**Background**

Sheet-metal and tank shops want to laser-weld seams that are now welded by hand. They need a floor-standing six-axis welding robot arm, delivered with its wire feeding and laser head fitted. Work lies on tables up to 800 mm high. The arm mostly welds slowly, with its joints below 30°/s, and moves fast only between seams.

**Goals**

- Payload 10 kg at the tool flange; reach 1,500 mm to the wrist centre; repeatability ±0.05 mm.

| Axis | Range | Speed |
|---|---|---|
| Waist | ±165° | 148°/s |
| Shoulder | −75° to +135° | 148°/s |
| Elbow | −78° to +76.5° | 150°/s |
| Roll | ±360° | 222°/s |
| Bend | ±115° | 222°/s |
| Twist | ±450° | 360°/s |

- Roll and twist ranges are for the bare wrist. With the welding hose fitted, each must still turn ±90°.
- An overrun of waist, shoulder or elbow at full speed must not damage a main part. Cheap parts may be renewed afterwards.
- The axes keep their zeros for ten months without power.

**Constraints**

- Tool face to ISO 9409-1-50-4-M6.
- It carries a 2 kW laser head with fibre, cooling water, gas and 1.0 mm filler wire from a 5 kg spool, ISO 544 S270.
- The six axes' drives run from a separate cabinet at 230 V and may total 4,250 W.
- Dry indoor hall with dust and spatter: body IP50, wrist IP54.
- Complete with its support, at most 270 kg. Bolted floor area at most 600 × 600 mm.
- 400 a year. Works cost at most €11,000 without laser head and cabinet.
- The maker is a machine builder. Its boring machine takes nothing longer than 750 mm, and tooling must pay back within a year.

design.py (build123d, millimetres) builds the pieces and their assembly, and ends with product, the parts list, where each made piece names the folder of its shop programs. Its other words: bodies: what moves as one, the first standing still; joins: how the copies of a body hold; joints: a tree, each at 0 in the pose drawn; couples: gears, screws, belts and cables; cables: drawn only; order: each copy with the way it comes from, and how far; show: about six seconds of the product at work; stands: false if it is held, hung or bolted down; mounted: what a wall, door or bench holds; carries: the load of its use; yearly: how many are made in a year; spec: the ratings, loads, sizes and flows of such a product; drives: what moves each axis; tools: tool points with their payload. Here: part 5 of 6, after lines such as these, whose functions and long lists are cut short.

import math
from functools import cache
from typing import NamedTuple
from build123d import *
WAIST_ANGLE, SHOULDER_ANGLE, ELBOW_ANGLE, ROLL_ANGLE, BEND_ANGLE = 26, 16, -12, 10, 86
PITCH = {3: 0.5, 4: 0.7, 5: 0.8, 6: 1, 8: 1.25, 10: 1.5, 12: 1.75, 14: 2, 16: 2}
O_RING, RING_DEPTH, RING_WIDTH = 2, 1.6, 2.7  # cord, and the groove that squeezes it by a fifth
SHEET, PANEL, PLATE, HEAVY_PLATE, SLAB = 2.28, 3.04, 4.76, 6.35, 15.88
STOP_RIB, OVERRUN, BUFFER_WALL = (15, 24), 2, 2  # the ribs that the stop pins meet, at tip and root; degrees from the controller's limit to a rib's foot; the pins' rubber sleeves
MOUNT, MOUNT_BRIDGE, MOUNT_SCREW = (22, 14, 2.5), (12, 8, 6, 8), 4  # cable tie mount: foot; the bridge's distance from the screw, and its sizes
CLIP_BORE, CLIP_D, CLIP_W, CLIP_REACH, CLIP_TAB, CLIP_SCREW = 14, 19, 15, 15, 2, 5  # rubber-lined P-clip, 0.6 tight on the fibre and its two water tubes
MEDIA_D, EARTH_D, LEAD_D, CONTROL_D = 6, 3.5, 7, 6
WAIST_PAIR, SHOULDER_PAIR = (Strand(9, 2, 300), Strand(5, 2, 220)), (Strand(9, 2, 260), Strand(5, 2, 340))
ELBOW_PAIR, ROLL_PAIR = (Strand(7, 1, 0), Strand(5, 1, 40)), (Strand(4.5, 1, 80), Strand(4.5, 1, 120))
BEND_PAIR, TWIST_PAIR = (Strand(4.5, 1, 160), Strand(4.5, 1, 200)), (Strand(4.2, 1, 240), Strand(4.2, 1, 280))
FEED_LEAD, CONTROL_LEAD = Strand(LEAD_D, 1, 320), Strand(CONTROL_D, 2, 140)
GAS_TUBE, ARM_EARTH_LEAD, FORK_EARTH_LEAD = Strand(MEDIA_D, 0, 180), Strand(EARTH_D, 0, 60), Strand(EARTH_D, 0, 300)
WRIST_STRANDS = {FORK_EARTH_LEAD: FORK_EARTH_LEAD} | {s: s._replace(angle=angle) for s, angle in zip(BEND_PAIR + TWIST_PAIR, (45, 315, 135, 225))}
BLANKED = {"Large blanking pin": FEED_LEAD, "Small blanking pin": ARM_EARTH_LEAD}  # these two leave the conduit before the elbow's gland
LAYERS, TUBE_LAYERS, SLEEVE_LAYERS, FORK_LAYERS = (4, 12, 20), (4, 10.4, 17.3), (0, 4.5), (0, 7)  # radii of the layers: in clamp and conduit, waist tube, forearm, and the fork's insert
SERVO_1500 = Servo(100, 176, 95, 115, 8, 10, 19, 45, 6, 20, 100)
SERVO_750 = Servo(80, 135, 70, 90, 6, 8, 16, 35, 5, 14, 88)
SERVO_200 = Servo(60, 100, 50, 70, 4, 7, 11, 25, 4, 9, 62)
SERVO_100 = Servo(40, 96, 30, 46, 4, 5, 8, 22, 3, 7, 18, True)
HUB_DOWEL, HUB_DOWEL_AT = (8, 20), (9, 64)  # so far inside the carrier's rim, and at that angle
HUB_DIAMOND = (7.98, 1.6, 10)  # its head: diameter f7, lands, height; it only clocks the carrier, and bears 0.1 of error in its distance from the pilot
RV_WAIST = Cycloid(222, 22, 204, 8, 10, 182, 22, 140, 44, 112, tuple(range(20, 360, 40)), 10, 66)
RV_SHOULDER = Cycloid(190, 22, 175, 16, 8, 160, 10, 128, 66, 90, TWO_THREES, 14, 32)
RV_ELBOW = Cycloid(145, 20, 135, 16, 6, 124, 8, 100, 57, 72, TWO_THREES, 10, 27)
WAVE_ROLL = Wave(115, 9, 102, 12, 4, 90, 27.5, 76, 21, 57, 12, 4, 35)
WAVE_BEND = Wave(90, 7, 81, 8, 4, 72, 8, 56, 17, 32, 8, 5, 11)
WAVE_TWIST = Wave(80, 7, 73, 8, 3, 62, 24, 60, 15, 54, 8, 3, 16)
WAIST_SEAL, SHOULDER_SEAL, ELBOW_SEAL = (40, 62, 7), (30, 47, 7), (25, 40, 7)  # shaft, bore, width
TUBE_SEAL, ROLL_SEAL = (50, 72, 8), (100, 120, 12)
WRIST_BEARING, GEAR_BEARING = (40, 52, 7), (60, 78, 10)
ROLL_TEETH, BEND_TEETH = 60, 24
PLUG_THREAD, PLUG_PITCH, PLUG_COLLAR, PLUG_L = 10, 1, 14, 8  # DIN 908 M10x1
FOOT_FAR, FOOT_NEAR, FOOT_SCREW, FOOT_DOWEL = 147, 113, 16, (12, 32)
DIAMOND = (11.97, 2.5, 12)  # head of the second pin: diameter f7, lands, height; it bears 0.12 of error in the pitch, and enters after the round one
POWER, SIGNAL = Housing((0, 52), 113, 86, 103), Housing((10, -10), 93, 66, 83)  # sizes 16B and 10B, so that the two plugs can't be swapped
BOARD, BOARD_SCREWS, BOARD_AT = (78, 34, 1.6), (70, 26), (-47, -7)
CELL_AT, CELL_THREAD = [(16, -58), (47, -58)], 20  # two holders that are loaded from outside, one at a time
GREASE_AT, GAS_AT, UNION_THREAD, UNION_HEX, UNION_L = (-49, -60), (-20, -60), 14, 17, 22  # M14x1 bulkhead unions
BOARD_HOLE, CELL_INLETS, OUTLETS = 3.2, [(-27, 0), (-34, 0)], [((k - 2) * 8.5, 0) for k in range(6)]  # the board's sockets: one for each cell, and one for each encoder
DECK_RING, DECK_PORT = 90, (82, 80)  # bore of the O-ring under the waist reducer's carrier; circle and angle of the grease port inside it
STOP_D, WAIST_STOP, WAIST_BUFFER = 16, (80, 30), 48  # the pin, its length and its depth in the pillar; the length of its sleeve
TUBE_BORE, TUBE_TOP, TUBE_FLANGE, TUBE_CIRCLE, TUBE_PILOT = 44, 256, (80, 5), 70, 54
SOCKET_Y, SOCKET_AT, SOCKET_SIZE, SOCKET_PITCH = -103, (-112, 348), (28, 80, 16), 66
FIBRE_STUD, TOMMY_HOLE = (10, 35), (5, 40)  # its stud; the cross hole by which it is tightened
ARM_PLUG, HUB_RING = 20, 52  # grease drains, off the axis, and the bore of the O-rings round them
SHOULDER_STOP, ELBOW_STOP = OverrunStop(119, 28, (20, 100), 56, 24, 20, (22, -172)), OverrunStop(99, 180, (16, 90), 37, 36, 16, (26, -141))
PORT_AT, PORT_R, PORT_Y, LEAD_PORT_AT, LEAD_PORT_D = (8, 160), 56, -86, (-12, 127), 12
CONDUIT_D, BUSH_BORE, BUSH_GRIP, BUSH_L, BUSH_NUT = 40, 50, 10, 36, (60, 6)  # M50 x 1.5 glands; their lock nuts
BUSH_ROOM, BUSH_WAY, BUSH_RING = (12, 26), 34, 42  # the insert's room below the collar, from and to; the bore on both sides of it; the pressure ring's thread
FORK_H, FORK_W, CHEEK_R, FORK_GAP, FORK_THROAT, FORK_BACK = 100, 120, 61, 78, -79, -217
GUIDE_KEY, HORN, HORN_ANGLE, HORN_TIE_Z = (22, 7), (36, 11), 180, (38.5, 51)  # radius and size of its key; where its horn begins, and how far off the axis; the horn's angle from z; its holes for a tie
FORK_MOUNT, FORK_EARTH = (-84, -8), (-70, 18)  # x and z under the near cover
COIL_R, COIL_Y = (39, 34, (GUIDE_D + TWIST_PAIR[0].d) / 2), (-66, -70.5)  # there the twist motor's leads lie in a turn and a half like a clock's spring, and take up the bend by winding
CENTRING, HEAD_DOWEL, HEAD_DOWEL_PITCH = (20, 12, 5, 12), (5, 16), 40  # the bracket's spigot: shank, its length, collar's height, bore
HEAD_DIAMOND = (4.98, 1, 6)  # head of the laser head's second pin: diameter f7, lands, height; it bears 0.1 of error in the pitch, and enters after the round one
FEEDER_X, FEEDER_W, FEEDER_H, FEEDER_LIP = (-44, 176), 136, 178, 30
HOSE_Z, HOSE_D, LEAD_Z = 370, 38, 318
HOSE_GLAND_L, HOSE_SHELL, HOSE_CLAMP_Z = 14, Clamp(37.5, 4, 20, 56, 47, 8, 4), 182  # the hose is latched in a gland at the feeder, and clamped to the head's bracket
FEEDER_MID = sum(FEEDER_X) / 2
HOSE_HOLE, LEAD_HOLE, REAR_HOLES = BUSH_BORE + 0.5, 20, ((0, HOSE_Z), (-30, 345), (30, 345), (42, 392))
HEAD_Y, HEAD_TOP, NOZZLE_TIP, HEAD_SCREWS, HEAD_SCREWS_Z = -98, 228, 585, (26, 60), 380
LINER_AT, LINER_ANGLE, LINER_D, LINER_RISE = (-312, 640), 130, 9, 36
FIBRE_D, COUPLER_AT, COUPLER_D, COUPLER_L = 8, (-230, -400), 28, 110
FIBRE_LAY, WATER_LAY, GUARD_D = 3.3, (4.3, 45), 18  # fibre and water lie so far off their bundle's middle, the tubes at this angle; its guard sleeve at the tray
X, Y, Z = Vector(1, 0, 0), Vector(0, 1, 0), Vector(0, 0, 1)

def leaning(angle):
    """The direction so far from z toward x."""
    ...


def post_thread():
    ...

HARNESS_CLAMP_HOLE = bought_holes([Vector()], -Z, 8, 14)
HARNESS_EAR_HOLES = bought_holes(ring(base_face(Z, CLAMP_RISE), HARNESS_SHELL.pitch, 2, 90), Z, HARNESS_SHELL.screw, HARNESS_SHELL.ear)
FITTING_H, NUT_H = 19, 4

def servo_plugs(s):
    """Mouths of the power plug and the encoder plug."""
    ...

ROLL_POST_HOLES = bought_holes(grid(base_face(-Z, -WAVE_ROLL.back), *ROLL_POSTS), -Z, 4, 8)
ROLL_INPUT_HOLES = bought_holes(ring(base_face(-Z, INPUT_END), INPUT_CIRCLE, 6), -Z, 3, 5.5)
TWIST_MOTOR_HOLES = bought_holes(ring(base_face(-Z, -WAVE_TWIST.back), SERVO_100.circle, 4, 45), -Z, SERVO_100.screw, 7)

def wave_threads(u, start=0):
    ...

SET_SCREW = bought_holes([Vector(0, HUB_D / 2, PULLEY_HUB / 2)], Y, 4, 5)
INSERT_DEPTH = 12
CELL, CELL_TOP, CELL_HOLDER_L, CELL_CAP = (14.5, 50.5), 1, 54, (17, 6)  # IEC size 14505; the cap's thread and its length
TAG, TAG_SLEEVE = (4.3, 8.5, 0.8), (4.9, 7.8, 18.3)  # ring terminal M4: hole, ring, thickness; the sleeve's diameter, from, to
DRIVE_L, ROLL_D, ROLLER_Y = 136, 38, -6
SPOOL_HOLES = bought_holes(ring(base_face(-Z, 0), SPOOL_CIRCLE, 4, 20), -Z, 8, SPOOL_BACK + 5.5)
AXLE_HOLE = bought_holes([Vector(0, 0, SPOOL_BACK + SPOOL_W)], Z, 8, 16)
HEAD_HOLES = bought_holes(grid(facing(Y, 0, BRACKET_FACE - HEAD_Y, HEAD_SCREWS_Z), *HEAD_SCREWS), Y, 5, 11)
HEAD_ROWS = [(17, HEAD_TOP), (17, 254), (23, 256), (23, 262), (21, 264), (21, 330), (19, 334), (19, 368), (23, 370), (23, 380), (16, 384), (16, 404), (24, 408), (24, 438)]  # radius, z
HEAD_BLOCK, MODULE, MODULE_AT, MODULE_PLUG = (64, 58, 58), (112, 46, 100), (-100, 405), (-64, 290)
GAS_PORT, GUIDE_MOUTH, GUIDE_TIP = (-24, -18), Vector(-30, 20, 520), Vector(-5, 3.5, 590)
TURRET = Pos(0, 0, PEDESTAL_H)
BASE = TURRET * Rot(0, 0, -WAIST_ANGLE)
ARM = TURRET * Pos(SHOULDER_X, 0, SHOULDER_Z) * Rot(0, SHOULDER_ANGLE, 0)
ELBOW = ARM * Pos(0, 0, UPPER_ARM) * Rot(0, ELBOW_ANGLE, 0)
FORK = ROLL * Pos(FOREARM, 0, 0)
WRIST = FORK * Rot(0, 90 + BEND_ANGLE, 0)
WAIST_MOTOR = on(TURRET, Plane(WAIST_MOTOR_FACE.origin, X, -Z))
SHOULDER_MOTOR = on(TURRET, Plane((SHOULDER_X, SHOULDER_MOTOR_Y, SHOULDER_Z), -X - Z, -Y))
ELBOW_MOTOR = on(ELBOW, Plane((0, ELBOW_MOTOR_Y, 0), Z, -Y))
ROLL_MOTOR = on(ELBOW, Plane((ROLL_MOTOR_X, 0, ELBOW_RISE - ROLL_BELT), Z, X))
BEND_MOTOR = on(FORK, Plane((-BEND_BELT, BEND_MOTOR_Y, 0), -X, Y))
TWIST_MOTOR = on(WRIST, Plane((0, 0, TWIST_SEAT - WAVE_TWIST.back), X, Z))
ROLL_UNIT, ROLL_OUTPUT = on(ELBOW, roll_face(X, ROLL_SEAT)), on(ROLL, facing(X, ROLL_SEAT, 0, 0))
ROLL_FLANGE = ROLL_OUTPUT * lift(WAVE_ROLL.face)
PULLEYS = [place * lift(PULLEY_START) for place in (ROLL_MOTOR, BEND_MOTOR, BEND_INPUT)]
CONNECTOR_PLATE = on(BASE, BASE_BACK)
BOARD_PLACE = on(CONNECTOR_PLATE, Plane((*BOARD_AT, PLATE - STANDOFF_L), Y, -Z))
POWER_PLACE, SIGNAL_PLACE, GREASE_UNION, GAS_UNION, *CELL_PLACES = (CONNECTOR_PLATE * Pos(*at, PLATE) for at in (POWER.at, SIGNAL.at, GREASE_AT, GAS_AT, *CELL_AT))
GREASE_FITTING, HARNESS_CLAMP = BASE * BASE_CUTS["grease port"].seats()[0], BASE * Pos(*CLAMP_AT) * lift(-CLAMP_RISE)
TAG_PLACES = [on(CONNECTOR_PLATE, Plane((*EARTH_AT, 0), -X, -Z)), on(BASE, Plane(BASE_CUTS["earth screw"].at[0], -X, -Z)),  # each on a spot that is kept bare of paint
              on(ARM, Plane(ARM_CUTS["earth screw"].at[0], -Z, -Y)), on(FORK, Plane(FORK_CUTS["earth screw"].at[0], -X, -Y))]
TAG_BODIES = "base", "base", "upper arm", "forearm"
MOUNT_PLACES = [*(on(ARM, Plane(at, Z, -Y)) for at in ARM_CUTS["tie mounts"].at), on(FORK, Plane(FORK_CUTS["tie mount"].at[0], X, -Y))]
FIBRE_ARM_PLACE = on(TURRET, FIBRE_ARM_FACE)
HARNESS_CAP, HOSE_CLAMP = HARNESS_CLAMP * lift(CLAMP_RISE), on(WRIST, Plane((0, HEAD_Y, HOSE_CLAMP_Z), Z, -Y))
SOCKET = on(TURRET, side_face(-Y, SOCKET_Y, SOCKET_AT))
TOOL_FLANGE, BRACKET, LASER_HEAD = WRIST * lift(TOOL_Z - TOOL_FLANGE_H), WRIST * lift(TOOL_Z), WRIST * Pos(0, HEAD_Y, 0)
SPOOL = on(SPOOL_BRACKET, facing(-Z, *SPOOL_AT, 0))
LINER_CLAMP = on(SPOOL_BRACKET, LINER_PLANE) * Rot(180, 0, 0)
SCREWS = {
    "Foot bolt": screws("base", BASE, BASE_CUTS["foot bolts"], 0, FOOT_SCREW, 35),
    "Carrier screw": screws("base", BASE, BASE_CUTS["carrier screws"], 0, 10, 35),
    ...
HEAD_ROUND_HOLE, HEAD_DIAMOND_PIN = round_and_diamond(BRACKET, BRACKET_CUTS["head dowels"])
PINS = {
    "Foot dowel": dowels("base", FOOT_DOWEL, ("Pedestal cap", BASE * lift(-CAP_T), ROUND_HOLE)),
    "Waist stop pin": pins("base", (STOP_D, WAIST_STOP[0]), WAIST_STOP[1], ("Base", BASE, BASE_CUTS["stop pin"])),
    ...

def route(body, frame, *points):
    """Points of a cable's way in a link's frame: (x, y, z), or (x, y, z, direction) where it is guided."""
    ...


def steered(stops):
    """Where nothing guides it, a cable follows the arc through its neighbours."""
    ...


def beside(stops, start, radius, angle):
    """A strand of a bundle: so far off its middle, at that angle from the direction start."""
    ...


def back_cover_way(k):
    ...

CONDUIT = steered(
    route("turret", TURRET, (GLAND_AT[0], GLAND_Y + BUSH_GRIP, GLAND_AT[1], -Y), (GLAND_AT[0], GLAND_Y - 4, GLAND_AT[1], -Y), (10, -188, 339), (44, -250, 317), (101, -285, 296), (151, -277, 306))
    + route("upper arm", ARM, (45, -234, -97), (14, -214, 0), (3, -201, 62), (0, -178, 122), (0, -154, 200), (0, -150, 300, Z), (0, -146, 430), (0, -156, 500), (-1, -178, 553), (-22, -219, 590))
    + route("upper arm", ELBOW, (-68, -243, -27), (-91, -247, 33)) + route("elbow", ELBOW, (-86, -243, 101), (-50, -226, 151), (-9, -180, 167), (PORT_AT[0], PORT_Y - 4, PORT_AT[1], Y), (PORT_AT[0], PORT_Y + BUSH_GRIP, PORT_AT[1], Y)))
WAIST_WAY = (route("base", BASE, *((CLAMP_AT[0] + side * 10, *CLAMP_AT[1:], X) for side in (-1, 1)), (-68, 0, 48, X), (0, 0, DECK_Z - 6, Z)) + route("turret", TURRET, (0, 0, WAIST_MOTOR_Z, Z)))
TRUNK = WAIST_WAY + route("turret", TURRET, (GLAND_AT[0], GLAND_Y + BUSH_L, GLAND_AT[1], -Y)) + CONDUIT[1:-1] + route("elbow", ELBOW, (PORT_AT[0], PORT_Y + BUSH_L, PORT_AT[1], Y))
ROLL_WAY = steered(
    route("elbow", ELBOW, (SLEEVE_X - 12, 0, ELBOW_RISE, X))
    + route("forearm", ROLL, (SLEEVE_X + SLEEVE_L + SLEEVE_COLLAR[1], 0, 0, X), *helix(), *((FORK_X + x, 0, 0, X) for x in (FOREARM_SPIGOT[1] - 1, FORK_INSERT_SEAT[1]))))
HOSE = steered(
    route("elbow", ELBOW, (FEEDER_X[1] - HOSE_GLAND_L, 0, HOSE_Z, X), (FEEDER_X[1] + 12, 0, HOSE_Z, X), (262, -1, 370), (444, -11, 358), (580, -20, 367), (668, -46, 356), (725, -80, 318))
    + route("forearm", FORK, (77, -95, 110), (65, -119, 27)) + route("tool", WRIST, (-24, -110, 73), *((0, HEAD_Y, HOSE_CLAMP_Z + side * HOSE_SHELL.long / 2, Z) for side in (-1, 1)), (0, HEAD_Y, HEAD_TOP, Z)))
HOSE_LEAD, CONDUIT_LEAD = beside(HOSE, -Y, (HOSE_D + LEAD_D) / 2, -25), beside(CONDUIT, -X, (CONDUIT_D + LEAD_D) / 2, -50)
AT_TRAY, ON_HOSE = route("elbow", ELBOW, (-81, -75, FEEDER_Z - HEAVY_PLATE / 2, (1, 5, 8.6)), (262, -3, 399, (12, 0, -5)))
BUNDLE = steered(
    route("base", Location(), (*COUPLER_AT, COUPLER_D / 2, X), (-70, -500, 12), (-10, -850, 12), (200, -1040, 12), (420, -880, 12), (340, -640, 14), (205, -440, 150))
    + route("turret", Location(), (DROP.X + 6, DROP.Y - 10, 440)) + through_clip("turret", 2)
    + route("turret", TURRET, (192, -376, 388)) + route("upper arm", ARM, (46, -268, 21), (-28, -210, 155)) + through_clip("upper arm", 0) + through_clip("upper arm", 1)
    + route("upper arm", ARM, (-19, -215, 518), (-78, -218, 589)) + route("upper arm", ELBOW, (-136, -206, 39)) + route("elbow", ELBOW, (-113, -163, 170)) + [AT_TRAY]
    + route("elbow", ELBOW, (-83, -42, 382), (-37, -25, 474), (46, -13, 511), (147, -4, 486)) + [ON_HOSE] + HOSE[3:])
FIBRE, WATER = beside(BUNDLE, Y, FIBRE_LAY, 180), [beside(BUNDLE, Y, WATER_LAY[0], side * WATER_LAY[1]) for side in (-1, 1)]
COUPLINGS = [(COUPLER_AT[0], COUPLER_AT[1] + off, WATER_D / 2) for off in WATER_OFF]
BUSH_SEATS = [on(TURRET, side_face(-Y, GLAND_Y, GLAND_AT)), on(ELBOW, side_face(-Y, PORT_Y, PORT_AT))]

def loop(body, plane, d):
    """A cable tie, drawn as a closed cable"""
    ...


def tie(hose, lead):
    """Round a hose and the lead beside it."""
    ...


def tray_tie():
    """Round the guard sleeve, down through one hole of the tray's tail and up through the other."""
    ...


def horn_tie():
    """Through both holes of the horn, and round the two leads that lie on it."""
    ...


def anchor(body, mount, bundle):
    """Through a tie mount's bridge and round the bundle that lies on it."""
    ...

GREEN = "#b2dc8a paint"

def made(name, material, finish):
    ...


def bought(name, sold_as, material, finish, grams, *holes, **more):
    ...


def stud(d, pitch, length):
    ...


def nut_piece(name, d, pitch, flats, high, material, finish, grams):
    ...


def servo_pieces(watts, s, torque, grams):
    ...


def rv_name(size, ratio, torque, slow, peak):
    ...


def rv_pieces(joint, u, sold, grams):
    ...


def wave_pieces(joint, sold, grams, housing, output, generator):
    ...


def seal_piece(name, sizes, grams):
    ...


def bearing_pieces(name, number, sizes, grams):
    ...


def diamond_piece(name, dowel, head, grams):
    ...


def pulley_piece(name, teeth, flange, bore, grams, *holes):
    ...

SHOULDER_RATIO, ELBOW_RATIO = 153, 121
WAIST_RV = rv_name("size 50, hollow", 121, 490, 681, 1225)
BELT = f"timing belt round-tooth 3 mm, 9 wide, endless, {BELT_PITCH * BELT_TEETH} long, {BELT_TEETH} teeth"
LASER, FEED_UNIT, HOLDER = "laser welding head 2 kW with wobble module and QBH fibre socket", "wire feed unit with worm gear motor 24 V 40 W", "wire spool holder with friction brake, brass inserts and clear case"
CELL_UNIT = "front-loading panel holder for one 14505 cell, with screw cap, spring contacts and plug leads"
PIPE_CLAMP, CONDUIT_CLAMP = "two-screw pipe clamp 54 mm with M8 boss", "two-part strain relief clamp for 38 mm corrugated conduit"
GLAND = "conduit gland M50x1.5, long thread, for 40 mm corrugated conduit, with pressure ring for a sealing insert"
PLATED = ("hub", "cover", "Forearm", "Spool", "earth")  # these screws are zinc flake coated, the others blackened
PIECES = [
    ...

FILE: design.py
    made("Connector plate", "mild steel S235", GREEN), made("Back cover", "aluminium 5052-H32", GREEN), made("Roll flange", "aluminium 6061-T6", GREEN),
    made("Cable tube", "aluminium 6061-T6", "grey anodised aluminium"), made("Roll sleeve", "acetal (POM)", "white plastic"), made("Fork gasket", "rubber NBR", "black rubber"),
    made("Trunnion", "steel C45", "blackened steel"), made("Tool flange", "steel C45", "nickel"), made("Centring spigot", "steel C45", "blackened steel"),
    made("Roll motor plate", "mild steel S235", "zinc steel"), made("Bend motor plate", "mild steel S235", "zinc steel"),
    made("Stand foot", "aluminium 5052-H32", "#d4d8b0 paint"), made("Feeder stand", "aluminium 6061-T6", "#d4d8b0 paint"), made("Feeder tray", "aluminium 5052-H32", "#e4dccb paint"),
    made("Feeder chassis", "steel DC01", "#e4dccb paint"), made("Feeder hood", "steel DC01", "#e4dccb paint"),
    made("Spool bracket", "structural steel S355", "black paint"), made("Head bracket", "aluminium 5052-H32", "aluminium"), made("Battery board", "FR4", "green"),
    *(made(f"{name} insert", "rubber NBR", "black rubber") for name in ("Harness", "Gland", "Fork")),
    made("Bend sleeve", "PA12", "white plastic"), made("Fibre arm", "aluminium 6061-T6", "black paint"),
    servo_pieces(1500, SERVO_1500, 4.8, 5600), servo_pieces(750, SERVO_750, 2.4, 2900), servo_pieces(200, SERVO_200, 0.64, 1250), servo_pieces(100, SERVO_100, 0.32, 620),
    rv_pieces("Waist", RV_WAIST, WAIST_RV, 12500), rv_pieces("Shoulder", RV_SHOULDER, rv_name("size 40", SHOULDER_RATIO, 412, 572, 1029), 9300), rv_pieces("Elbow", RV_ELBOW, rv_name("size 20", ELBOW_RATIO, 167, 231, 412), 4700),
    bought("Waist centre gear", WAIST_RV, "alloy steel", "blackened steel", 1850),
    wave_pieces("Roll", "strain wave reducer, size 25 with hollow shaft and tapped back for a motor plate, 80 to 1, 63 N m", (1420, 430, 190), [ROLL_POST_HOLES], wave_threads(WAVE_ROLL), [ROLL_INPUT_HOLES]),
    wave_pieces("Bend", "strain wave reducer, flat unit 20 with input shaft, 80 to 1, 34 N m", (560, 250, 34), [], wave_threads(WAVE_BEND), []),
    wave_pieces("Twist", "strain wave reducer, unit 17 with motor flange, 50 to 1, 16 N m", (520, 260, 33), [TWIST_MOTOR_HOLES], wave_threads(WAVE_TWIST, 22.5), []),
    seal_piece("Waist seal", WAIST_SEAL, 26), seal_piece("Tube seal", TUBE_SEAL, 36), seal_piece("Shoulder seal", SHOULDER_SEAL, 16), seal_piece("Elbow seal", ELBOW_SEAL, 12), seal_piece("Roll seal", ROLL_SEAL, 85),
    bearing_pieces("Wrist bearing", "6808-2RS", WRIST_BEARING, 32), bearing_pieces("Gear bearing", "6812", GEAR_BEARING, 104),
    pulley_piece("Hollow pulley", ROLL_TEETH, "away from", "bore 29, bolted", 57), pulley_piece("Roll pulley", ROLL_TEETH, "at", "bore 11, keyway", 85, SET_SCREW),
    pulley_piece("Bend motor pulley", BEND_TEETH, "away from", "bore 11, keyway", 13, SET_SCREW), pulley_piece("Bend pulley", BEND_TEETH, "at", "bore 11, keyway", 13, SET_SCREW),
    bought("Roll belt", BELT, "rubber", "black rubber", 6.5, flexible=True), bought("Bend belt", BELT, "rubber", "black rubber", 6.5, flexible=True),
    bought("Motor post", "hexagon standoff M4 x 25, male and female", "steel", "zinc steel", 8, threads=[stud(4, PITCH[4], 6), *post_thread().threads()]),
    bought("Grease plug", "screw plug DIN908 M10x1 with captive seal ring, steel, hexagon socket 5", "steel", "blackened steel", 7, threads=[stud(PLUG_THREAD, PLUG_PITCH, PLUG_L)]),
    *(bought(f"{name} buffer", f"rubber buffer sleeve 90 Shore A, {d} x {d + 2 * BUFFER_WALL} x {long}", "rubber NBR", "black rubber", grams)
      for name, d, long, grams in (("Waist", STOP_D, WAIST_BUFFER, 7), ("Shoulder", SHOULDER_STOP.pin[0], SHOULDER_STOP.buffer, 3.6), ("Elbow", ELBOW_STOP.pin[0], ELBOW_STOP.buffer, 2.3))),
    bought("Waist dust seal", "self-adhesive felt sealing strip 5 x 4", "felt", "#a8b49c felt", 6), bought("Deck plug", "rubber sealing plug for a 6.6 mm hole", "rubber NBR", "black rubber", 0.5),
    bought("Power socket", "heavy duty connector, bulkhead housing 16B with modular insert 6 x 40 A, 20 x 16 A, 12 x 10 A and earth contacts, 400 V", "aluminium", "grey paint", 280),
    bought("Signal socket", "heavy duty connector, bulkhead housing 10B with 42 pole insert and earth contact, 250 V 10 A", "aluminium", "grey paint", 210),
    bought("Bulkhead union", "push-in bulkhead union M14x1 for 6 mm tube, 10 bar", "brass", "nickel", 30, threads=[stud(UNION_THREAD, 1, UNION_L)]),
    bought("Union plug", "blanking plug for a 6 mm push-in fitting", "PP", "red plastic", 1),
    bought("Grease fitting", "push-in fitting M6, 6 mm tube, straight, 10 bar", "brass", "nickel", 11, threads=[stud(6, PITCH[6], 5)]),
    nut_piece("Union nut", UNION_THREAD, 1, UNION_HEX, NUT_H, "brass", "nickel", 3), nut_piece("Cell holder nut", CELL_THREAD, 1.5, 24, NUT_H, "PA6", "black plastic", 1),
    nut_piece("Conduit nut", BUSH_BORE, 1.5, *BUSH_NUT, "PA6", "black plastic", 8),
    bought("Harness clamp", PIPE_CLAMP, "steel", "zinc steel", 75, HARNESS_CLAMP_HOLE, HARNESS_EAR_HOLES), bought("Harness cap", PIPE_CLAMP, "steel", "zinc steel", 62),
    bought("Hose saddle", CONDUIT_CLAMP, "PA6", "black plastic", 19), bought("Hose cap", CONDUIT_CLAMP, "PA6", "black plastic", 8),
    bought("Fibre clip", "rubber-lined P-clip DIN 3016, 14 mm, band 15 wide", "steel", "black rubber", 9),
    diamond_piece("Diamond pin", FOOT_DOWEL, DIAMOND, 20), diamond_piece("Hub dowel", HUB_DOWEL, HUB_DIAMOND, 6), diamond_piece("Head diamond pin", HEAD_DOWEL, HEAD_DIAMOND, 1.7),
    bought("Tie mount", "screw-down cable tie mount, M4", "PA6", "black plastic", 1),
    bought("Earth tag", "crimp ring terminal M4, 1.5-2.5 mm2", "copper", "tin", 0.8), bought("Lock washer", "spring lock washer M4, DIN 127 B, 4.1 x 7.6 x 0.9", "spring steel", "zinc steel", 0.2),
    *(bought(f"{hub} hub washer", f"hardened washer 300 HV, ISO 7089 for M{m}", "steel", "zinc steel", grams) for hub, m, grams in (("Shoulder", 14, 8.6), ("Elbow", 10, 3.6))),
    {f"{name} O-ring": {"bought": f"ORING {bore}x{O_RING}", "material": "rubber NBR"} for name, bore in (("Deck", DECK_RING), ("Tube", TUBE_PILOT), ("Hub", HUB_RING))},
    bought("Feeder socket", "panel connector 6 pole with keyed plug, 48 V 5 A", "PA6-GF30", "black plastic", 40),
    bought("Backup cell", "primary lithium cell ER14505 3.6 V 2.6 Ah", "steel", "#7a3aa0 plastic", 18),
    bought("Cell holder", CELL_UNIT, "PA6", "black plastic", 12,
           threads=[stud(CELL_THREAD, 1.5, 14), {"male": False, "d": CELL_CAP[0], "pitch": 1, "from": [0, 0, 3], "to": [0, 0, 2 - CELL_CAP[1]]}]),
    bought("Cell cap", CELL_UNIT, "PA6", "black plastic", 4, threads=[stud(CELL_CAP[0], 1, CELL_CAP[1])]), bought("Cell contact", CELL_UNIT, "spring steel", "nickel", 0.2, flexible=True),
    bought("Conduit bush", GLAND, "PA6", "black plastic", 30, threads=[stud(BUSH_BORE, 1.5, BUSH_L), {"male": False, "d": BUSH_RING, "pitch": 1.5, "from": [0, 0, -BUSH_L], "to": [0, 0, -BUSH_ROOM[1]]}]),
    bought("Pressure ring", GLAND, "PA6", "black plastic", 8, threads=[stud(BUSH_RING, 1.5, BUSH_L - BUSH_ROOM[1])]),
    *(bought(name, f"blanking pin {s.d} mm for a gland's sealing insert", "PA6", "red plastic", grams) for (name, s), grams in zip(BLANKED.items(), (0.7, 0.2))),
    bought("Lead bush", "rubber cable bush 7 x 12", "rubber NBR", "black rubber", 2),
    bought("Hose gland", "conduit gland M50x1.5 for 38 mm corrugated conduit", "PA6", "black plastic", 17, threads=[stud(BUSH_BORE, 1.5, HOSE_GLAND_L)]),
    bought("Lead grommet", "rubber sealing grommet for a 20 mm hole in 3 mm plate, one 7 mm cable", "rubber NBR", "black rubber", 2),
    bought("Tube grommet", "rubber sealing grommet for a 20 mm hole in 3 mm plate, one 6 mm tube", "rubber NBR", "black rubber", 2),
    bought("Grommet", "rubber grommet for a 20 mm hole, 20 x 15, 2 mm panel", "rubber NBR", "black rubber", 2),  # a tie inside the box relieves each lead; the ties are left out
    bought("Wire drive", FEED_UNIT, "aluminium", "dark grey paint", 1500), bought("Feed roll", FEED_UNIT, "steel", "bright steel", 130),

    bought("Spool holder", HOLDER, "PA6-GF30", "black plastic", 330, SPOOL_HOLES, AXLE_HOLE), bought("Spool case", HOLDER, "PC", "clear", 330),
    bought("Spool lid", "clear lid for a wire spool case, 280", "PC", "clear", 220), bought("Wire spool", "spool S270 with 5 kg of stainless filler wire 1.0 mm", "stainless steel", "#5a5560 plastic", 5500),
    bought("Liner clamp", "block clamp for 9 mm tube, 36 mm centre height", "PP", "black plastic", 65),
    bought("Fibre coupler", "laser fibre plug QBH", "stainless steel", "bright steel", 260), bought("Water coupling", "self-closing quick coupling for 6 mm water tube", "brass", "nickel", 35),
    bought("Laser head barrel", LASER, "aluminium", "bright steel", 900, HEAD_HOLES), bought("Laser head block", LASER, "aluminium", "#22202e paint", 480),
    bought("Laser nozzle", LASER, "copper", "nickel", 160), bought("Wire guide", LASER, "brass", "nickel", 65), bought("Wobble module", LASER, "aluminium", "black paint", 900),
    {f"{joint} plate washer": {"bought": "ISO7089 M4"} for joint in ("Roll", "Bend")},
    {"Fibre arm stud": {"bought": "ISO4026 M{}x{}".format(*FIBRE_STUD)}},
    {"Set screw": {"bought": "ISO4026 M4x4"}, "Hood screw": {"bought": "ISO7380 M4x8"}, "Clinch nut": {"bought": "CLINCH M4"}, "Board standoff": {"bought": "STANDOFF M3x10"}},
    {name: {"bought": "ISO2338 {}x{}".format(*pin_set.size)} for name, pin_set in PINS.items()},
    {name: {"bought": f"ISO4762 M{s.m}x{s.length}", "finish": "zinc steel" if any(word in name for word in PLATED) else "blackened steel"} for name, s in SCREWS.items()},
]


def ones(*names):
    return [f"{name}-1" for name in names]


def copies(name, *numbers):
    """The copies of that name; all of them, for a set of screws or pins."""
    return [f"{name}-{n}" for n in numbers or range(1, len((SCREWS | PINS)[name].places) + 1)]


def servo_case(watts, n):
    return [f"Servo {watts} W {part}-{n}" for part in ("frame", "stator", "brake", "encoder")]


def rv_case(joint):
    return ones(f"{joint} reducer case", f"{joint} reducer O-ring") + copies(f"{joint} reducer bearing", 1, 2)


def rv_carrier(joint):
    return ones(f"{joint} reducer carrier") + copies(f"{joint} reducer disc", 1, 2)


def wave_unit(joint):
    return ones(f"{joint} reducer housing", f"{joint} reducer output", f"{joint} wave generator")


FOUR, FIVE, SIX = (range(1, n + 1) for n in (4, 5, 6))
HEAD_PARTS = ones("Laser head barrel", "Laser head block", "Laser nozzle", "Wire guide", "Wobble module")
BODIES = {
    "base": ones("Pedestal sole", "Pedestal column", "Pedestal cap", "Base", "Waist buffer", "Waist dust seal", "Cable tube", "Connector plate", "Battery board", "Deck O-ring", "Tube O-ring",
                 "Power socket", "Signal socket", "Union plug", "Grease fitting", "Harness clamp", "Harness cap", "Harness insert", "Diamond pin")
    + ["Gear bearing outer ring-2"] + copies("Deck plug", *SIX) + copies("Board standoff", *FOUR) + rv_carrier("Waist")
    + [copy for name in ("Bulkhead union", "Union nut", "Cell holder", "Cell holder nut", "Backup cell", "Cell cap") for copy in copies(name, 1, 2)] + copies("Cell contact", *FOUR),
    "turret": ones("Turret", "Wedge cover", "Shoulder cover", "Feeder socket", "Tube seal", "Waist seal", "Shoulder seal", "Conduit bush", "Conduit nut", "Spool bracket", "Spool holder", "Spool case", "Spool lid",
                   "Liner clamp", "Gear bearing outer ring", "Gland insert", "Pressure ring", "Fibre arm", "Fibre arm stud") + ["Fibre clip-3"]
    + rv_case("Waist") + rv_case("Shoulder") + servo_case(1500, 1) + servo_case(1500, 2) + copies("Grease plug", 1, 2),
    "waist rotor": ones("Servo 1500 W rotor", "Waist input gear"),
    "centre gear": ones("Waist centre gear") + copies("Gear bearing inner ring", 1, 2),
    "shoulder rotor": ["Servo 1500 W rotor-2", "Shoulder input gear-1"],
    "spool": ones("Wire spool"),
    "upper arm": ones("Upper arm", "Shoulder buffer", "Elbow buffer") + rv_carrier("Shoulder") + rv_carrier("Elbow") + copies("Grease plug", 3, 4) + copies("Shoulder hub washer", *SIX) + copies("Elbow hub washer", *SIX)
    + [copy for name in ("Hub O-ring", "Hub dowel", "Tie mount", "Fibre clip") for copy in copies(name, 1, 2)],
    "elbow": ones("Elbow housing", "Elbow cover", "Back cover", "Elbow seal", "Roll seal", "Roll reducer housing", "Roll motor plate", "Roll belt", "Stand foot", "Feeder stand", "Feeder tray", "Feeder chassis", "Feeder hood",
                  "Hose gland", "Lead bush", "Lead grommet", "Tube grommet", "Wire drive", *BLANKED) + copies("Grommet", *FIVE) + copies("Conduit nut", 2, 3)
    + ["Conduit bush-2", "Gland insert-2", "Pressure ring-2", "Grease plug-5"] + rv_case("Elbow") + servo_case(750, 1) + servo_case(200, 1)
    + [copy for name in ("Motor post", "Roll plate washer", "Clinch nut", "Hood screw") for copy in copies(name, *FOUR)],
    "elbow rotor": ones("Servo 750 W rotor", "Elbow input gear"),
    "roll rotor": ones("Servo 200 W rotor", "Roll pulley", "Set screw"),
    "roll input": ones("Roll wave generator", "Hollow pulley"),
    "feed roll": ones("Feed roll"),
    "forearm": ones("Roll reducer output", "Roll flange", "Roll sleeve", "Forearm tube", "Wrist fork", "Fork insert", "Trunnion", "Wrist bearing inner ring", "Bend reducer housing", "Bend motor plate", "Bend belt")
    + copies("Fork cover", 1, 2) + copies("Fork gasket", 1, 2) + copies("Bend plate washer", *FOUR) + ["Tie mount-3"] + servo_case(200, 2),
    "bend rotor": ["Servo 200 W rotor-2", "Bend motor pulley-1", "Set screw-2"],
    "bend input": ["Bend wave generator-1", "Bend pulley-1", "Set screw-3"],
    "wrist": ones("Wrist body", "Bend sleeve", "Wrist bearing outer ring", "Bend reducer output", "Twist reducer housing") + servo_case(100, 1),
    "twist rotor": ones("Servo 100 W rotor", "Twist wave generator"),
    "tool": ones("Twist reducer output", "Tool flange", "Centring spigot", "Head bracket", "Head diamond pin", "Hose saddle", "Hose cap") + HEAD_PARTS,
}
for set_name, fasteners in (SCREWS | PINS).items():
    BODIES[fasteners.body] += copies(set_name)
for tag_number, tag_body in enumerate(TAG_BODIES, 1):
    BODIES[tag_body] += copies("Earth tag", tag_number) + copies("Lock washer", tag_number)


def spot(frame, *point):
    return [round(v, 3) for v in (frame * Pos(*point)).position]


def way(frame, direction=Z):
    return [round(v, 6) for v in (frame * Pos(direction)).position - frame.position]


def hinge(name, parent, child, frame, axis=Z, limits=None, drawn_at=0, **more):
    return {"name": name, "type": "hinge", "on": parent, "moves": child, "at": spot(frame, 0, 0, 0), "axis": way(frame, axis), **({"range": [v - drawn_at for v in limits]} if limits else {}), **more}


def gearing(follows, drive, ratio, *between):
    return {"follows": follows, "drive": drive, "ratio": ratio, "between": ones(*between), "unit": True}


def drive(joint, watts, n, rated, peak, speed):
    return {"joint": joint, "by": [f"Servo {watts} W stator-{n}", f"Servo {watts} W rotor-{n}"], "rated": rated, "peak": peak, "speed": speed, "brake": True}


def put(what, frame=TURRET, direction=Z, travel=60):
    return {"put": [what] if isinstance(what, str) else what, "from": way(frame, direction), "travel": travel}


def first(*what):
    return {"put": list(what)}


def drive_in(name):
    return put(copies(name), SCREWS[name].places[0], Z, SCREWS[name].length + 2)


def drive_singly(name):
    return [put(copy, SCREWS[name].places[0], Z, SCREWS[name].length + 2) for copy in copies(name)]


def group(name, *steps):
    return {"group": name, "steps": list(steps)}


def servo(watts, n):
    return first(*servo_case(watts, n), f"Servo {watts} W rotor-{n}")


def geared_motor(joint, watts, n, frame, screw):
    return group(f"{joint.lower()} motor", servo(watts, n), put(f"{joint} input gear-1", frame), drive_in(screw))


def pulley_on(pulley, n):
    return [put(pulley, PULLEYS[n - 1], Z, 30), put(f"Set screw-{n}", PULLEYS[n - 1], Y, 8)]


def press_in(name, *numbers):
    return put(copies(name, *numbers), PINS[name].places[numbers[0] - 1 if numbers else 0], Z, PINS[name].size[1])


def earth(k, screw):
    return [put(f"Earth tag-{k}", TAG_PLACES[k - 1], Z, 15), put(f"Lock washer-{k}", TAG_PLACES[k - 1], Z, 15), drive_in(screw)]


def gland(k, frame, *moves):
    """Its insert is pressed in on the bench; its nut comes from inside, by these moves."""
    seat = BUSH_SEATS[k - 1]
    filled = group(f"gland {k}", first(f"Conduit bush-{k}"), put(f"Gland insert-{k}", seat, -Z, 30), put(f"Pressure ring-{k}", seat, -Z, 15))
    return [filled, put(f"@gland {k}", seat, Z, BUSH_L + NUT_H + 4), {"put": [f"Conduit nut-{k}"], "path": [way(frame, move) for move in moves]}]


def gear_bearing(k, direction):
    return put([f"Gear bearing {ring_name} ring-{k}" for ring_name in ("outer", "inner")], TURRET, direction, 15)


# Each belt slides onto its pulleys with the motor plate pushed in; the plate is then drawn out to the belt's tension and screwed tight.
ORDER = [
    first("Pedestal sole-1"), put("Pedestal column-1"), put("Pedestal cap-1"), press_in("Foot dowel"), put("Diamond pin-1"),
    group("connector plate", first("Connector plate-1"), put(copies("Board standoff", *FOUR), CONNECTOR_PLATE, Z, 15), put(ones("Power socket", "Signal socket"), CONNECTOR_PLATE), drive_in("Harness socket screw"),
          put(copies("Bulkhead union", 1, 2) + copies("Cell holder", 1, 2) + copies("Cell contact", 1, 2), CONNECTOR_PLATE), put(copies("Union nut", 1, 2) + copies("Cell holder nut", 1, 2), CONNECTOR_PLATE, -Z),
          *earth(1, "Plate earth screw"), put("Battery board-1", BOARD_PLACE), drive_in("Board screw")),
    group("centre gear", first("Waist centre gear-1"), gear_bearing(1, Z), gear_bearing(2, -Z)),
    group("waist reducer", first(*rv_case("Waist"), *rv_carrier("Waist")), put("@centre gear", travel=35)),
    group("turret", first("Turret-1"), put("Tube seal-1", TURRET, -Z, 80), put("Waist seal-1", travel=200), put("Shoulder seal-1", TURRET, Y, 180), *gland(1, TURRET, 50 * Y, -50 * X, 150 * Z),
          put("@waist reducer", TURRET, -Z, 80), drive_in("Waist reducer screw")),
    group("harness clamp", first("Harness clamp-1"), put("Harness insert-1"), put("Harness cap-1"), drive_in("Harness cap screw")),
    group("waist", first("Base-1"), put(copies("Deck plug", *SIX), travel=110), press_in("Waist stop pin"), put("Waist buffer-1"), put("Waist dust seal-1"), put("Deck O-ring-1", travel=110),
          put("@turret", travel=130), drive_in("Carrier screw"), put("Tube O-ring-1", TURRET, -Z, 130), put("Cable tube-1", TURRET, -Z, 280), drive_in("Cable tube screw"),
          put("Grease fitting-1", TURRET, -Z, 130), *earth(2, "Base earth screw"), put("@harness clamp", BASE, X, 80), drive_in("Harness clamp screw"),
          put("@connector plate", CONNECTOR_PLATE), drive_in("Connector plate screw")),
    put("@waist"), *drive_singly("Foot bolt"), put(copies("Backup cell", 1, 2) + ones("Union plug"), CONNECTOR_PLATE), put(copies("Cell cap", 1, 2) + copies("Cell contact", 3, 4), CONNECTOR_PLATE, Z, 12),
    geared_motor("Waist", 1500, 1, WAIST_MOTOR, "Waist pinion screw"), put("@waist motor", travel=420), drive_in("Waist motor screw"), put("Grease plug-1", TURRET, X, 12),
    group("upper arm", first("Upper arm-1"), put(copies("Hub O-ring", 1, 2), ARM, Y), put(copies("Hub dowel", 1, 2), ARM, Y, HUB_DOWEL[1]), press_in("Shoulder stop pin"), press_in("Elbow stop pin"), put(ones("Shoulder buffer", "Elbow buffer"), ARM, Y),
          put(copies("Tie mount", 1, 2), ARM, -Y), drive_in("Arm mount screw"), *earth(3, "Arm earth screw")),
    put(rv_case("Shoulder") + rv_carrier("Shoulder"), TURRET, -Y), drive_in("Shoulder reducer screw"), put("@upper arm", TURRET, -Y), put(copies("Shoulder hub washer", *SIX), ARM, -Y), drive_in("Shoulder hub screw"),
    put("Grease plug-2", TURRET, Y, 12), geared_motor("Shoulder", 1500, 2, SHOULDER_MOTOR, "Shoulder gear screw"), put("@shoulder motor", TURRET, Y, 260), drive_in("Shoulder motor screw"),
    group("roll reducer", first(*wave_unit("Roll")), put("Hollow pulley-1", ROLL_UNIT, -Z), drive_in("Hollow pulley screw"), put(copies("Motor post", *FOUR), ROLL_UNIT, -Z, 30)),
    group("roll motor", servo(200, 1), put("Roll motor plate-1", ROLL_MOTOR), drive_in("Roll motor screw"), *pulley_on("Roll pulley-1", 1)),
    geared_motor("Elbow", 750, 1, ELBOW_MOTOR, "Elbow gear screw"),
    group("roll flange", first("Roll flange-1"), put("Roll sleeve-1", ROLL_FLANGE, Z, 110), press_in("Forearm dowel", 1)),
    group("elbow", first("Elbow housing-1"), put("Elbow seal-1", ELBOW, Y, 160), *gland(2, ELBOW, 45 * Y, -140 * X), put(ones(*BLANKED), ELBOW, -Y, 35),
          put(rv_case("Elbow") + rv_carrier("Elbow"), ELBOW, -Y), drive_in("Elbow reducer screw"),
          put("@roll reducer", ELBOW, X, 110), drive_in("Roll reducer screw"), put("Roll seal-1", ELBOW, X), put("Roll belt-1", ELBOW, -X, 200), put("@roll motor", ELBOW, -X, 200),
          put(copies("Roll plate washer", *FOUR), ELBOW, -X, 200), drive_in("Roll plate screw"),
          put("Grease plug-5", ELBOW, Y, 12), put("@elbow motor", ELBOW, Y, 220), drive_in("Elbow motor screw"), put("@roll flange", ELBOW, X, 100), drive_in("Roll flange screw")),
    put("@elbow", ELBOW, Y), put(copies("Elbow hub washer", *SIX), ARM, -Y), drive_in("Elbow hub screw"), put(copies("Grease plug", 3, 4), ARM, -Y, 12),
    group("bend reducer", first(*wave_unit("Bend")), *pulley_on("Bend pulley-1", 3)),
    group("bend motor", servo(200, 2), put("Bend motor plate-1", BEND_MOTOR), drive_in("Bend motor screw")),
    group("twist motor", servo(100, 1), put("Twist wave generator-1", WRIST)),
    group("twist drive", first(*wave_unit("Twist")[:2]), put("@twist motor", WRIST, -Z), drive_in("Twist motor screw")),
    group("wrist", first("Wrist fork-1"), put("Wrist body-1", FORK, X, 130), put("@bend reducer", FORK, Y), drive_in("Bend reducer screw"), drive_in("Bend output screw"),
          put("Bend sleeve-1", FORK, -Y), put(ones("Wrist bearing outer ring", "Wrist bearing inner ring"), FORK, -Y),
          put("Trunnion-1", FORK, -Y), drive_in("Trunnion screw"), put("@bend motor", FORK, Y, 130), put(copies("Bend plate washer", *FOUR), FORK, Y), drive_in("Bend plate screw"),
          put("Bend belt-1", FORK, Y, 30), *pulley_on("Bend motor pulley-1", 2),
          put("@twist drive", WRIST, Z, 150), drive_in("Twist reducer screw"), put("Tool flange-1", WRIST), drive_in("Tool flange screw"), press_in("Tool dowel"),
          put("Tie mount-3", FORK, -Y), drive_in("Fork mount screw"), *earth(4, "Fork earth screw"), press_in("Forearm dowel", 2), put("Fork insert-1", FORK, -X, 20), put("Forearm tube-1", FORK, -X), *drive_singly("Forearm front screw")),
    put("@wrist", FORK, X), *drive_singly("Forearm rear screw"),
    put("Lead bush-1", TURRET, -Y, 20), put("Feeder socket-1", SOCKET), drive_in("Feeder socket screw"),
    put("Wedge cover-1", TURRET, Z, 220), drive_in("Wedge cover screw"), put("Shoulder cover-1", TURRET, Y), drive_in("Shoulder cover screw"),
    put("Elbow cover-1", ELBOW, Y), drive_in("Elbow cover screw"), put("Back cover-1", ELBOW, -X), drive_in("Back cover screw"), put(ones("Lead grommet", "Tube grommet"), ELBOW, -X, 12),
    put("Fork gasket-1", FORK, Y), put("Fork cover-1", FORK, Y), drive_in("Far cover screw"), put("Fork gasket-2", FORK, -Y), put("Fork cover-2", FORK, -Y), drive_in("Near cover screw"),
    group("feeder chassis", first("Feeder chassis-1"), put(copies("Clinch nut", 1, 2), ELBOW, Y, 6), put(copies("Clinch nut", 3, 4), ELBOW, -Y, 6),
          put(["Hose gland-1", "Grommet-1"], ELBOW, X, 20), put("Conduit nut-3", ELBOW, -X, 20), put(copies("Grommet", 2, 3, 4, 5), ELBOW, -X, 12)),
    put("Stand foot-1", ELBOW), drive_in("Stand foot screw"), put("Feeder stand-1", ELBOW), put("Feeder tray-1", ELBOW), put("@feeder chassis", ELBOW), drive_in("Feeder stand screw"), put(ones("Wire drive", "Feed roll"), ELBOW, Z, 200), drive_in("Wire drive screw"),
    put("Feeder hood-1", ELBOW, Z, 200), put(copies("Hood screw", 1, 2), ELBOW, -Y, 10), put(copies("Hood screw", 3, 4), ELBOW, Y, 10),
    put("Spool bracket-1", TURRET, Y), drive_in("Spool bracket screw"), put(ones("Spool holder", "Spool case"), SPOOL), drive_in("Spool holder screw"), put("Wire spool-1", SPOOL, Z, 120),
    put("Spool lid-1", SPOOL), drive_in("Spool lid screw"), put("Liner clamp-1", LINER_CLAMP), drive_in("Liner clamp screw"),
    group("head bracket", first("Head bracket-1"), put("Centring spigot-1", WRIST, -Z, 20), press_in("Head dowel"), put("Head diamond pin-1", HEAD_DIAMOND_PIN, Z, HEAD_DOWEL[1])),
    put("@head bracket", WRIST), drive_in("Head bracket screw"), put(HEAD_PARTS, WRIST, -Y), drive_in("Laser head screw"),
    put("Hose saddle-1", HOSE_CLAMP), put("Hose cap-1", HOSE_CLAMP), drive_in("Hose clamp screw"), put(copies("Fibre clip", 1, 2), ARM, -Y), drive_in("Arm clip screw"),
    put("Fibre arm stud-1", FIBRE_ARM_PLACE), put("Fibre arm-1", FIBRE_ARM_PLACE), put("Fibre clip-3", FIBRE_ARM_PLACE), drive_in("Turret clip screw"),
    put(["Fibre coupler-1", *copies("Water coupling", 1, 2)]),
]


def cable(d, finish, stops):
    return {"d": d, "finish": finish, "through": [[s.body, [round(v, 2) for v in s.at], [round(v, 4) for v in s.way]] for s in steered(stops)]}


def backward(stops):
    return [s._replace(way=-s.way) for s in stops[::-1]]


def pin(socket, across, up=0):
    """A contact on the inside of a harness socket."""
    return route("base", CONNECTOR_PLATE, (socket.at[0] + across, socket.at[1] - up, PLATE - INSERT_DEPTH, -Z))


def plug(body, motor, servo, socket):
    return route(body, motor, (*servo_plugs(servo)[socket is SIGNAL], Z if servo.flying else -X))


def tag(k):
    return route(TAG_BODIES[k], TAG_PLACES[k], (TAG_SLEEVE[2], 0, TAG_SLEEVE[0] / 2, -X))


def through_waist(s):
    """Through the clamp's insert, under the deck and up the waist's tube."""
    return beside(WAIST_WAY, Y, LAYERS[s.layer], s.angle)[:2] + beside(WAIST_WAY, Y, TUBE_LAYERS[s.layer], s.angle)[2:]


def through_conduit(s):
    return beside(TRUNK, Y, LAYERS[s.layer], s.angle)[len(WAIST_WAY):]


def through_forearm(s):
    """Through the roll sleeve, round the coil and through the fork's insert."""
    _, layer, angle = WRIST_STRANDS[s]
    return beside(ROLL_WAY, Y, SLEEVE_LAYERS[layer], angle)[:-2] + beside(ROLL_WAY, Y, FORK_LAYERS[layer], angle)[-2:]


def from_base(socket, s):
    strand = through_waist(s)
    y = (BASE.inverse() * Pos(strand[0].at)).position.Y
    return pin(socket, 1.3 * y, 8 * math.sin(math.radians(s.angle))) + strand


def to_elbow(socket, s):
    return from_base(socket, s) + through_conduit(s)


def motor_cables(pair, *more):
    """A motor's power and encoder cable, each with its socket and colour."""
    return zip(pair, (POWER, SIGNAL), (ORANGE, JADE), *more)


def under_cover(z):
    """The straight in which a lead of the twist motor has its in-line plug."""
    return route("forearm", FORK, *((x, -FORK_W / 2 - 9, FORK_MOUNT[1] + z, X) for x in (-134, -104)))


def twist_lead(k):
    """Round the bend motor, over the anchor under the near cover, round the coil, over the horn and in through the bend sleeve."""
    side, horn = 2 * k - 1, 720 + 180 - HORN_ANGLE - (90 + BEND_ANGLE)

    def coil(a):
        r = COIL_R[0] + (COIL_R[1] - COIL_R[0]) * min(a / 360, 1) + (COIL_R[2] - COIL_R[1]) * math.sin(math.pi / 2 * max(a - 360, 0) / (horn - 360)) ** 2
        return tuple(r * leaning(180 - a) + Y * COIL_Y[k])

    lead = route("forearm", FORK, (-200, -14, 5 * side - 3), (-180, -46, FORK_MOUNT[1] + 5 * side)) + under_cover(5.5 * side)
    lead += route("forearm", FORK, (FORK_MOUNT[0] + MOUNT_BRIDGE[0], -FORK_W / 2 - MOUNT_BRIDGE[3] - 2.3, FORK_MOUNT[1] + 2.3 * side, X), (-32, COIL_Y[k], -26), *map(coil, range(0, 271, 45)))
    lead += route("wrist", FORK, *map(coil, range(315, horn - 30, 45)))
    return lead + route("wrist", WRIST, *((*(leaning(a) * COIL_R[2] + Y * COIL_Y[k]), leaning(a - 90)) for a in (HORN_ANGLE, HORN_ANGLE - 30)), *SLEEVE_WAYS[k])


def in_middle(s):
    """A strand of the harness' core."""
    return through_waist(s) + through_conduit(s)


SLEEVE_WAYS = [
    [(16.5, -65.5, -2, (-1, 1, 26)), (10.5, -63.5, 9.5, (-15, 4, 11)), (-5.5, -57.5, 10.5, (-14, 9, -8)), (-11, -44.5, -3.5, (6, 13, -13)), (2, -29.5, -10.5, (16, 12, 2)), (14.5, -21.5, -5.5, (16, 9, 11)), (26.5, -13.5, 12.5, (4, 6, 17))],
    [(21, -76, 4.5, (-2, -4, 19)), (8, -75.5, 20, (-19, 5, 5)), (-8.5, -69, 15.5, (-12, 8, -13)), (-7.5, -50.5, -7, (9, 14, -6)), (6, -32.5, -6.5, (12, 15, 8)), (15.5, -21.5, 2, (11, 13, 13)), (24.5, -6, 20.5, (2, 12, 14))]]
ORANGE, JADE, EARTH, WHITE, BLACK = "#e07018 plastic", "#2c8a4a plastic", "#9ac41c plastic", "white plastic", "black rubber"
FEED_PLUG = route("elbow", ELBOW, (-30, -24, 166, Z - X))
WATER_LOOP = steered(route("tool", LASER_HEAD, (18, 0, 217, 2 * X + Z), (62, 0, 238), (90, 0, 286), (78, 0, 346), (19, 0, 358, -X)))

# Supply and drives; the cabinet is left out, and all but fibre and water enters at the connector plate. Cables that pass a joint are robot grade, for 360 degrees of twist a metre each way.
#   3 x 230 V bus, 16 A: six servo drivers, each with one four-core cable (orange) from the power socket that also carries its brake's pair.
#     waist and shoulder 1,500 W, 8.2 A rated, 25 A peak, 1.5 mm2 on the six 40 A contacts;
#     elbow 750 W, 4.2 A, 13 A, 0.75 mm2; roll and bend 200 W, 1.6 A, 5 A, 0.3 mm2; twist 100 W, 1 A, 3 A, 0.3 mm2: on twelve of the twenty 16 A contacts.
#   Earth: 2.5 mm2 from the earth contacts of the power socket to a screw of its own on the plate, the base, the upper arm and the fork.
#     Turret and elbow housing are earthed by the cores of their motors' cables, the wrist body by the twist motor's, which is joined to the fork's lead.
#   24 V, 5 A, for the brakes alone: six relays, 2 x 0.8 + 0.5 + 3 x 0.3 = 3 A, on the twelve 10 A contacts.
#   24 V, 10 A, a supply of its own: the wire feed driver, 2.5 A rated and 6.3 A peak, on two 16 A contacts and by the lead that ends white at the feeder box.
#   5 V, 1 A from the drivers: six absolute encoders with their serial pairs, by the green cables from the signal socket.
#   3.6 V, 0.6 mA: two backup cells, a year's worth, feed the battery board each through its fuse and diode, and this each encoder's backup pair at the signal socket.
#   15 V, 2 A from the laser source: the wobble module, through the socket on the turret and the feeder box.
#   The two-channel stop chain in the cabinet opens the drivers' contactors and the brake relays, and blocks the laser.
#   Shielding gas, 15 l/min, runs with the harness; cooling water, 1.5 l/min at 3 bar, runs outside with the fibre. Their valves are in the cabinet and chiller.
#   Grease is pumped in at the union on the connector plate, rises through the waist reducer and leaves by the plug in the turret's skirt.
#   The harness is gripped by rubber inserts in the base's clamp, in both glands and in the fork. Between the last two the wrist cables are 1.14 m long or more, so the roll twists them 316 degrees a metre.
#   Tubes (6 x 4), liners, conduits and in-line plugs are drawn as solid cables, and the feed lead's plug in the elbow housing is left out
CABLES = [
    *(cable(s.d, finish, from_base(socket, s) + route("turret", TURRET, (*at, 328)) + plug("turret", WAIST_MOTOR, SERVO_1500, socket))
      for s, socket, finish, at in motor_cables(WAIST_PAIR, ((25, 15), (20, -12)))),
    *(cable(s.d, finish, from_base(socket, s) + route("turret", TURRET, (*at, 376)) + plug("turret", SHOULDER_MOTOR, SERVO_1500, socket))
      for s, socket, finish, at in motor_cables(SHOULDER_PAIR, ((50, 40), (42, 56)))),
    *(cable(s.d, finish, to_elbow(socket, s) + route("elbow", ELBOW, (x, 30, 146), (x, 40, 100, -Z)) + plug("elbow", ELBOW_MOTOR, SERVO_750, socket))
      for s, socket, finish, x in motor_cables(ELBOW_PAIR, (-10, 10))),
    *(cable(s.d, finish, to_elbow(socket, s) + plug("elbow", ROLL_MOTOR, SERVO_200, socket)) for s, socket, finish in motor_cables(ROLL_PAIR)),
    *(cable(s.d, finish, to_elbow(socket, s) + through_forearm(s) + plug("forearm", BEND_MOTOR, SERVO_200, socket)) for s, socket, finish in motor_cables(BEND_PAIR)),
    *(cable(s.d, finish, to_elbow(socket, s) + through_forearm(s) + twist_lead(k) + plug("wrist", TWIST_MOTOR, SERVO_100, socket)) for s, socket, finish, k in motor_cables(TWIST_PAIR, (0, 1))),
    *(cable(10, "black plastic", under_cover(z)) for z in (-5.5, 5.5)),
    cable(LEAD_D, BLACK,  # wire feed; it leaves the slit conduit behind the elbow
          to_elbow(POWER, FEED_LEAD)[:-5] + route("elbow", ELBOW, (-72, -218, 80), (-47, -170, 111), (-22, -124, 124), (LEAD_PORT_AT[0], PORT_Y - 2, LEAD_PORT_AT[1], Y), (LEAD_PORT_AT[0], PORT_Y + 24, LEAD_PORT_AT[1], Y)) + FEED_PLUG),
    cable(LEAD_D, WHITE, FEED_PLUG + route("elbow", ELBOW, back_cover_way(0), (-192, -15, 176), (-241, 5, 237), (-228, 20, 297), (-159, 30, 338), (FEEDER_X[0], *REAR_HOLES[2], X), (FEEDER_MID - 24, 40, HOSE_Z - 20, X))),
    cable(CONTROL_D, BLACK, from_base(SIGNAL, CONTROL_LEAD) + route("turret", TURRET, (-28, -48, 330), (-70, -64, 346, -X), (SOCKET_AT[0], SOCKET_Y, SOCKET_AT[1], -Y))),
    cable(EARTH_D, EARTH, pin(POWER, 39, -10) + route("base", CONNECTOR_PLATE, (30, 52, -36), (10, 32, -30), (14, 22, -10)) + tag(0)),
    cable(EARTH_D, EARTH, pin(POWER, -39, 10) + route("base", BASE, (-150, -42, 92)) + tag(1)),
    cable(EARTH_D, EARTH, pin(POWER, -39, 0) + in_middle(ARM_EARTH_LEAD)[:len(WAIST_WAY) + 8] + route("upper arm", ARM, (-9, -180, 25)) + tag(2)),
    cable(EARTH_D, EARTH, pin(POWER, 39, 0) + in_middle(FORK_EARTH_LEAD) + through_forearm(FORK_EARTH_LEAD)
          + route("forearm", FORK, (-201, -11, 7), (-180, -44, 14), (-135, -64, FORK_EARTH[1], X)) + tag(3)),
    *(cable(1.5, finish, route("base", place, (0, 4 * pole, -CELL_HOLDER_L, -Z), (-18, 4 * pole + 6 * k, -68 - 5 * k, -X)) + route("base", BOARD_PLACE, (x, y + pole, BOARD[2] + 20, -Z), (x, y + pole, BOARD[2], -Z)))
      for k, (place, (x, y)) in enumerate(zip(CELL_PLACES, CELL_INLETS[::-1])) for pole, finish in ((1, "red plastic"), (-1, BLACK))),
    *(cable(2, "red plastic", route("base", BOARD_PLACE, (x, y, BOARD[2], Z), (x / 2, y + 18, 26)) + backward(pin(SIGNAL, -28, 12 - 5 * k))) for k, (x, y) in enumerate(OUTLETS)),
    cable(MEDIA_D, "clear", route("base", GREASE_UNION, (0, 0, -UNION_L, -Z)) + route("base", BASE, (-192, -52, 140), (-165, -58, 90), (-70, -56, 58), (-8, -45, 60))  # grease
          + route("base", GREASE_FITTING, (0, 0, FITTING_H, -Z))),
    cable(MEDIA_D, WHITE,  # shielding gas
          route("base", GAS_UNION, (0, 0, -UNION_L, -Z)) + route("base", BASE, (-198, -22, 142), (-202, -12, 90)) + in_middle(GAS_TUBE)
          + route("elbow", ELBOW, (-16, 10, 176), back_cover_way(1), (-112, 36, 220, Z), (-112, 41, 350, Z), (FEEDER_X[0], *REAR_HOLES[3], X), (70, 42, 388), (130, 29, 376))
          + beside(HOSE, Y, 13, 0)[:3] + beside(HOSE, Y, 13, 80)[3:-1] + route("tool", LASER_HEAD, (-21, -11, HEAD_TOP), (-27, -15, 320), (*GAS_PORT, HEAD_ROWS[-1][1], Z))),
    cable(MEDIA_D, BLACK, route("base", Location(), (*COUPLINGS[0], X)) + WATER[0][1:-1] + WATER_LOOP), cable(MEDIA_D + 3, BLACK, WATER_LOOP[1:-1]),  # cooling water into the collimator, with a guard sleeve
    cable(MEDIA_D, BLACK, route("base", Location(), (*COUPLINGS[1], X)) + WATER[1][1:]),  # and back from the fibre socket
    cable(1, "bright steel", route("turret", LINER_CLAMP, (-150, -77, LINER_RISE, X + 0.7 * Y), (-62, 0, LINER_RISE, X))),  # filler wire

    cable(CONDUIT_D, "#22242c plastic", CONDUIT),
    cable(HOSE_D, "#1c2030 plastic", HOSE),
    cable(CONTROL_D, BLACK,  # wobble control
          route("turret", TURRET, (SOCKET_AT[0], SOCKET_Y - SOCKET_SIZE[2] - 16, SOCKET_AT[1], -Y), (-107, -200, 316), (-54, -234, 280), (30, -240, 273), (92, -232, 288), (134, -234, 334))
          + CONDUIT_LEAD[6:8] + route("upper arm", ARM, (-8, -204, 125), (-8, -200, 190), (-8, -219, 270), (-3, -218, 328), (-3, -218, 400), (3, -214, 475), (-10, -213, 540)) + CONDUIT_LEAD[15:18]
          + route("elbow", ELBOW, (-94, -276, 96), (-120, -282, 140), (-163, -260, 144), (-165, -220, 117), (-117, -192, 132), (-110, -128, 188), (-108, -58, 268), (-92, -26, 330),
                  (FEEDER_X[0], *REAR_HOLES[1], X), (FEEDER_MID, -32, 330), (FEEDER_X[1], 0, LEAD_Z, X), (213, 8, 312), (221, 47, 311), (194, 67, 344), (208, 26, 388), (228, -4, 394))
          + HOSE_LEAD[2:10] + route("tool", WRIST, (84, -135, 171), (124, -140, 254), (86, -140, 312), (10, -138, 294), (-30, -122, 252), (MODULE_PLUG[0], HEAD_Y, MODULE_PLUG[1], Z))),
    cable(FIBRE_D, BLACK, BUNDLE[:1] + FIBRE[1:]),  # the armoured laser fibre; from the source's coupler it lies loose on the floor in a loop that pays out for the waist's whole range
    cable(GUARD_D, BLACK, [AT_TRAY._replace(at=AT_TRAY.at + AT_TRAY.way * side * GUARD_D) for side in (-1, 1)]),
    cable(LINER_D, "#3a3028 plastic",  # wire liner, from the spool's case to the feed rolls
          route("turret", LINER_CLAMP, (-62, 0, LINER_RISE, X), (20, 0, LINER_RISE, X)) + route("turret", TURRET, (-490, 140, 873), (-614, 100, 1190))
          + route("elbow", ELBOW, (-730, 30, 358), (-423, 10, 367), (FEEDER_X[0], 0, HOSE_Z, X), (FEEDER_MID - DRIVE_L / 2, 0, HOSE_Z, X))),
    cable(5, BLACK,  # and from them down the hose to the wire guide
          route("elbow", ELBOW, (FEEDER_MID + DRIVE_L / 2, 0, HOSE_Z, X)) + HOSE[1:3] + beside(HOSE, Y, 13, 10)[3:-1]
          + route("tool", LASER_HEAD, (-19, 12, HEAD_TOP), (-32, 22, 330), (-39, 27, 450), (*GUIDE_MOUTH, GUIDE_TIP - GUIDE_MOUTH))),
    *(cable(3, WHITE, tie(CONDUIT[k], CONDUIT_LEAD[k])) for k in (6, 7, 8, 15, 17, 20)),
    *(cable(3, WHITE, tie(HOSE[k], HOSE_LEAD[k])) for k in (2, 3, 4, 6, 9)),
    cable(2.5, WHITE, tray_tie()), cable(2, WHITE, horn_tie()),
    cable(3, WHITE, loop("elbow", Plane(HOSE[2].at + (ON_HOSE.at - HOSE[2].at) * 0.3, z_dir=HOSE[2].way), HOSE_D + CLIP_BORE + 6)),
    *(cable(2, BLACK, loop(s.body, Plane(s.at, z_dir=s.way), CLIP_BORE + 2)) for s in (BUNDLE[k] for k in (6, 7, 10, 11, 12, 17, 19, 20, 23, 25))),
    *(cable(2, BLACK, anchor(body, mount, bundle)) for body, mount, bundle in zip(("upper arm", "upper arm", "forearm"), MOUNT_PLACES, (CONDUIT_D + 4, CONDUIT_D + 6, 6))),
]
product = {
    "name": "Six-axis welding robot arm",
    "yearly": 400,
    "pieces": {name: entry for pieces in PIECES for name, entry in pieces.items()},
    "bodies": BODIES,
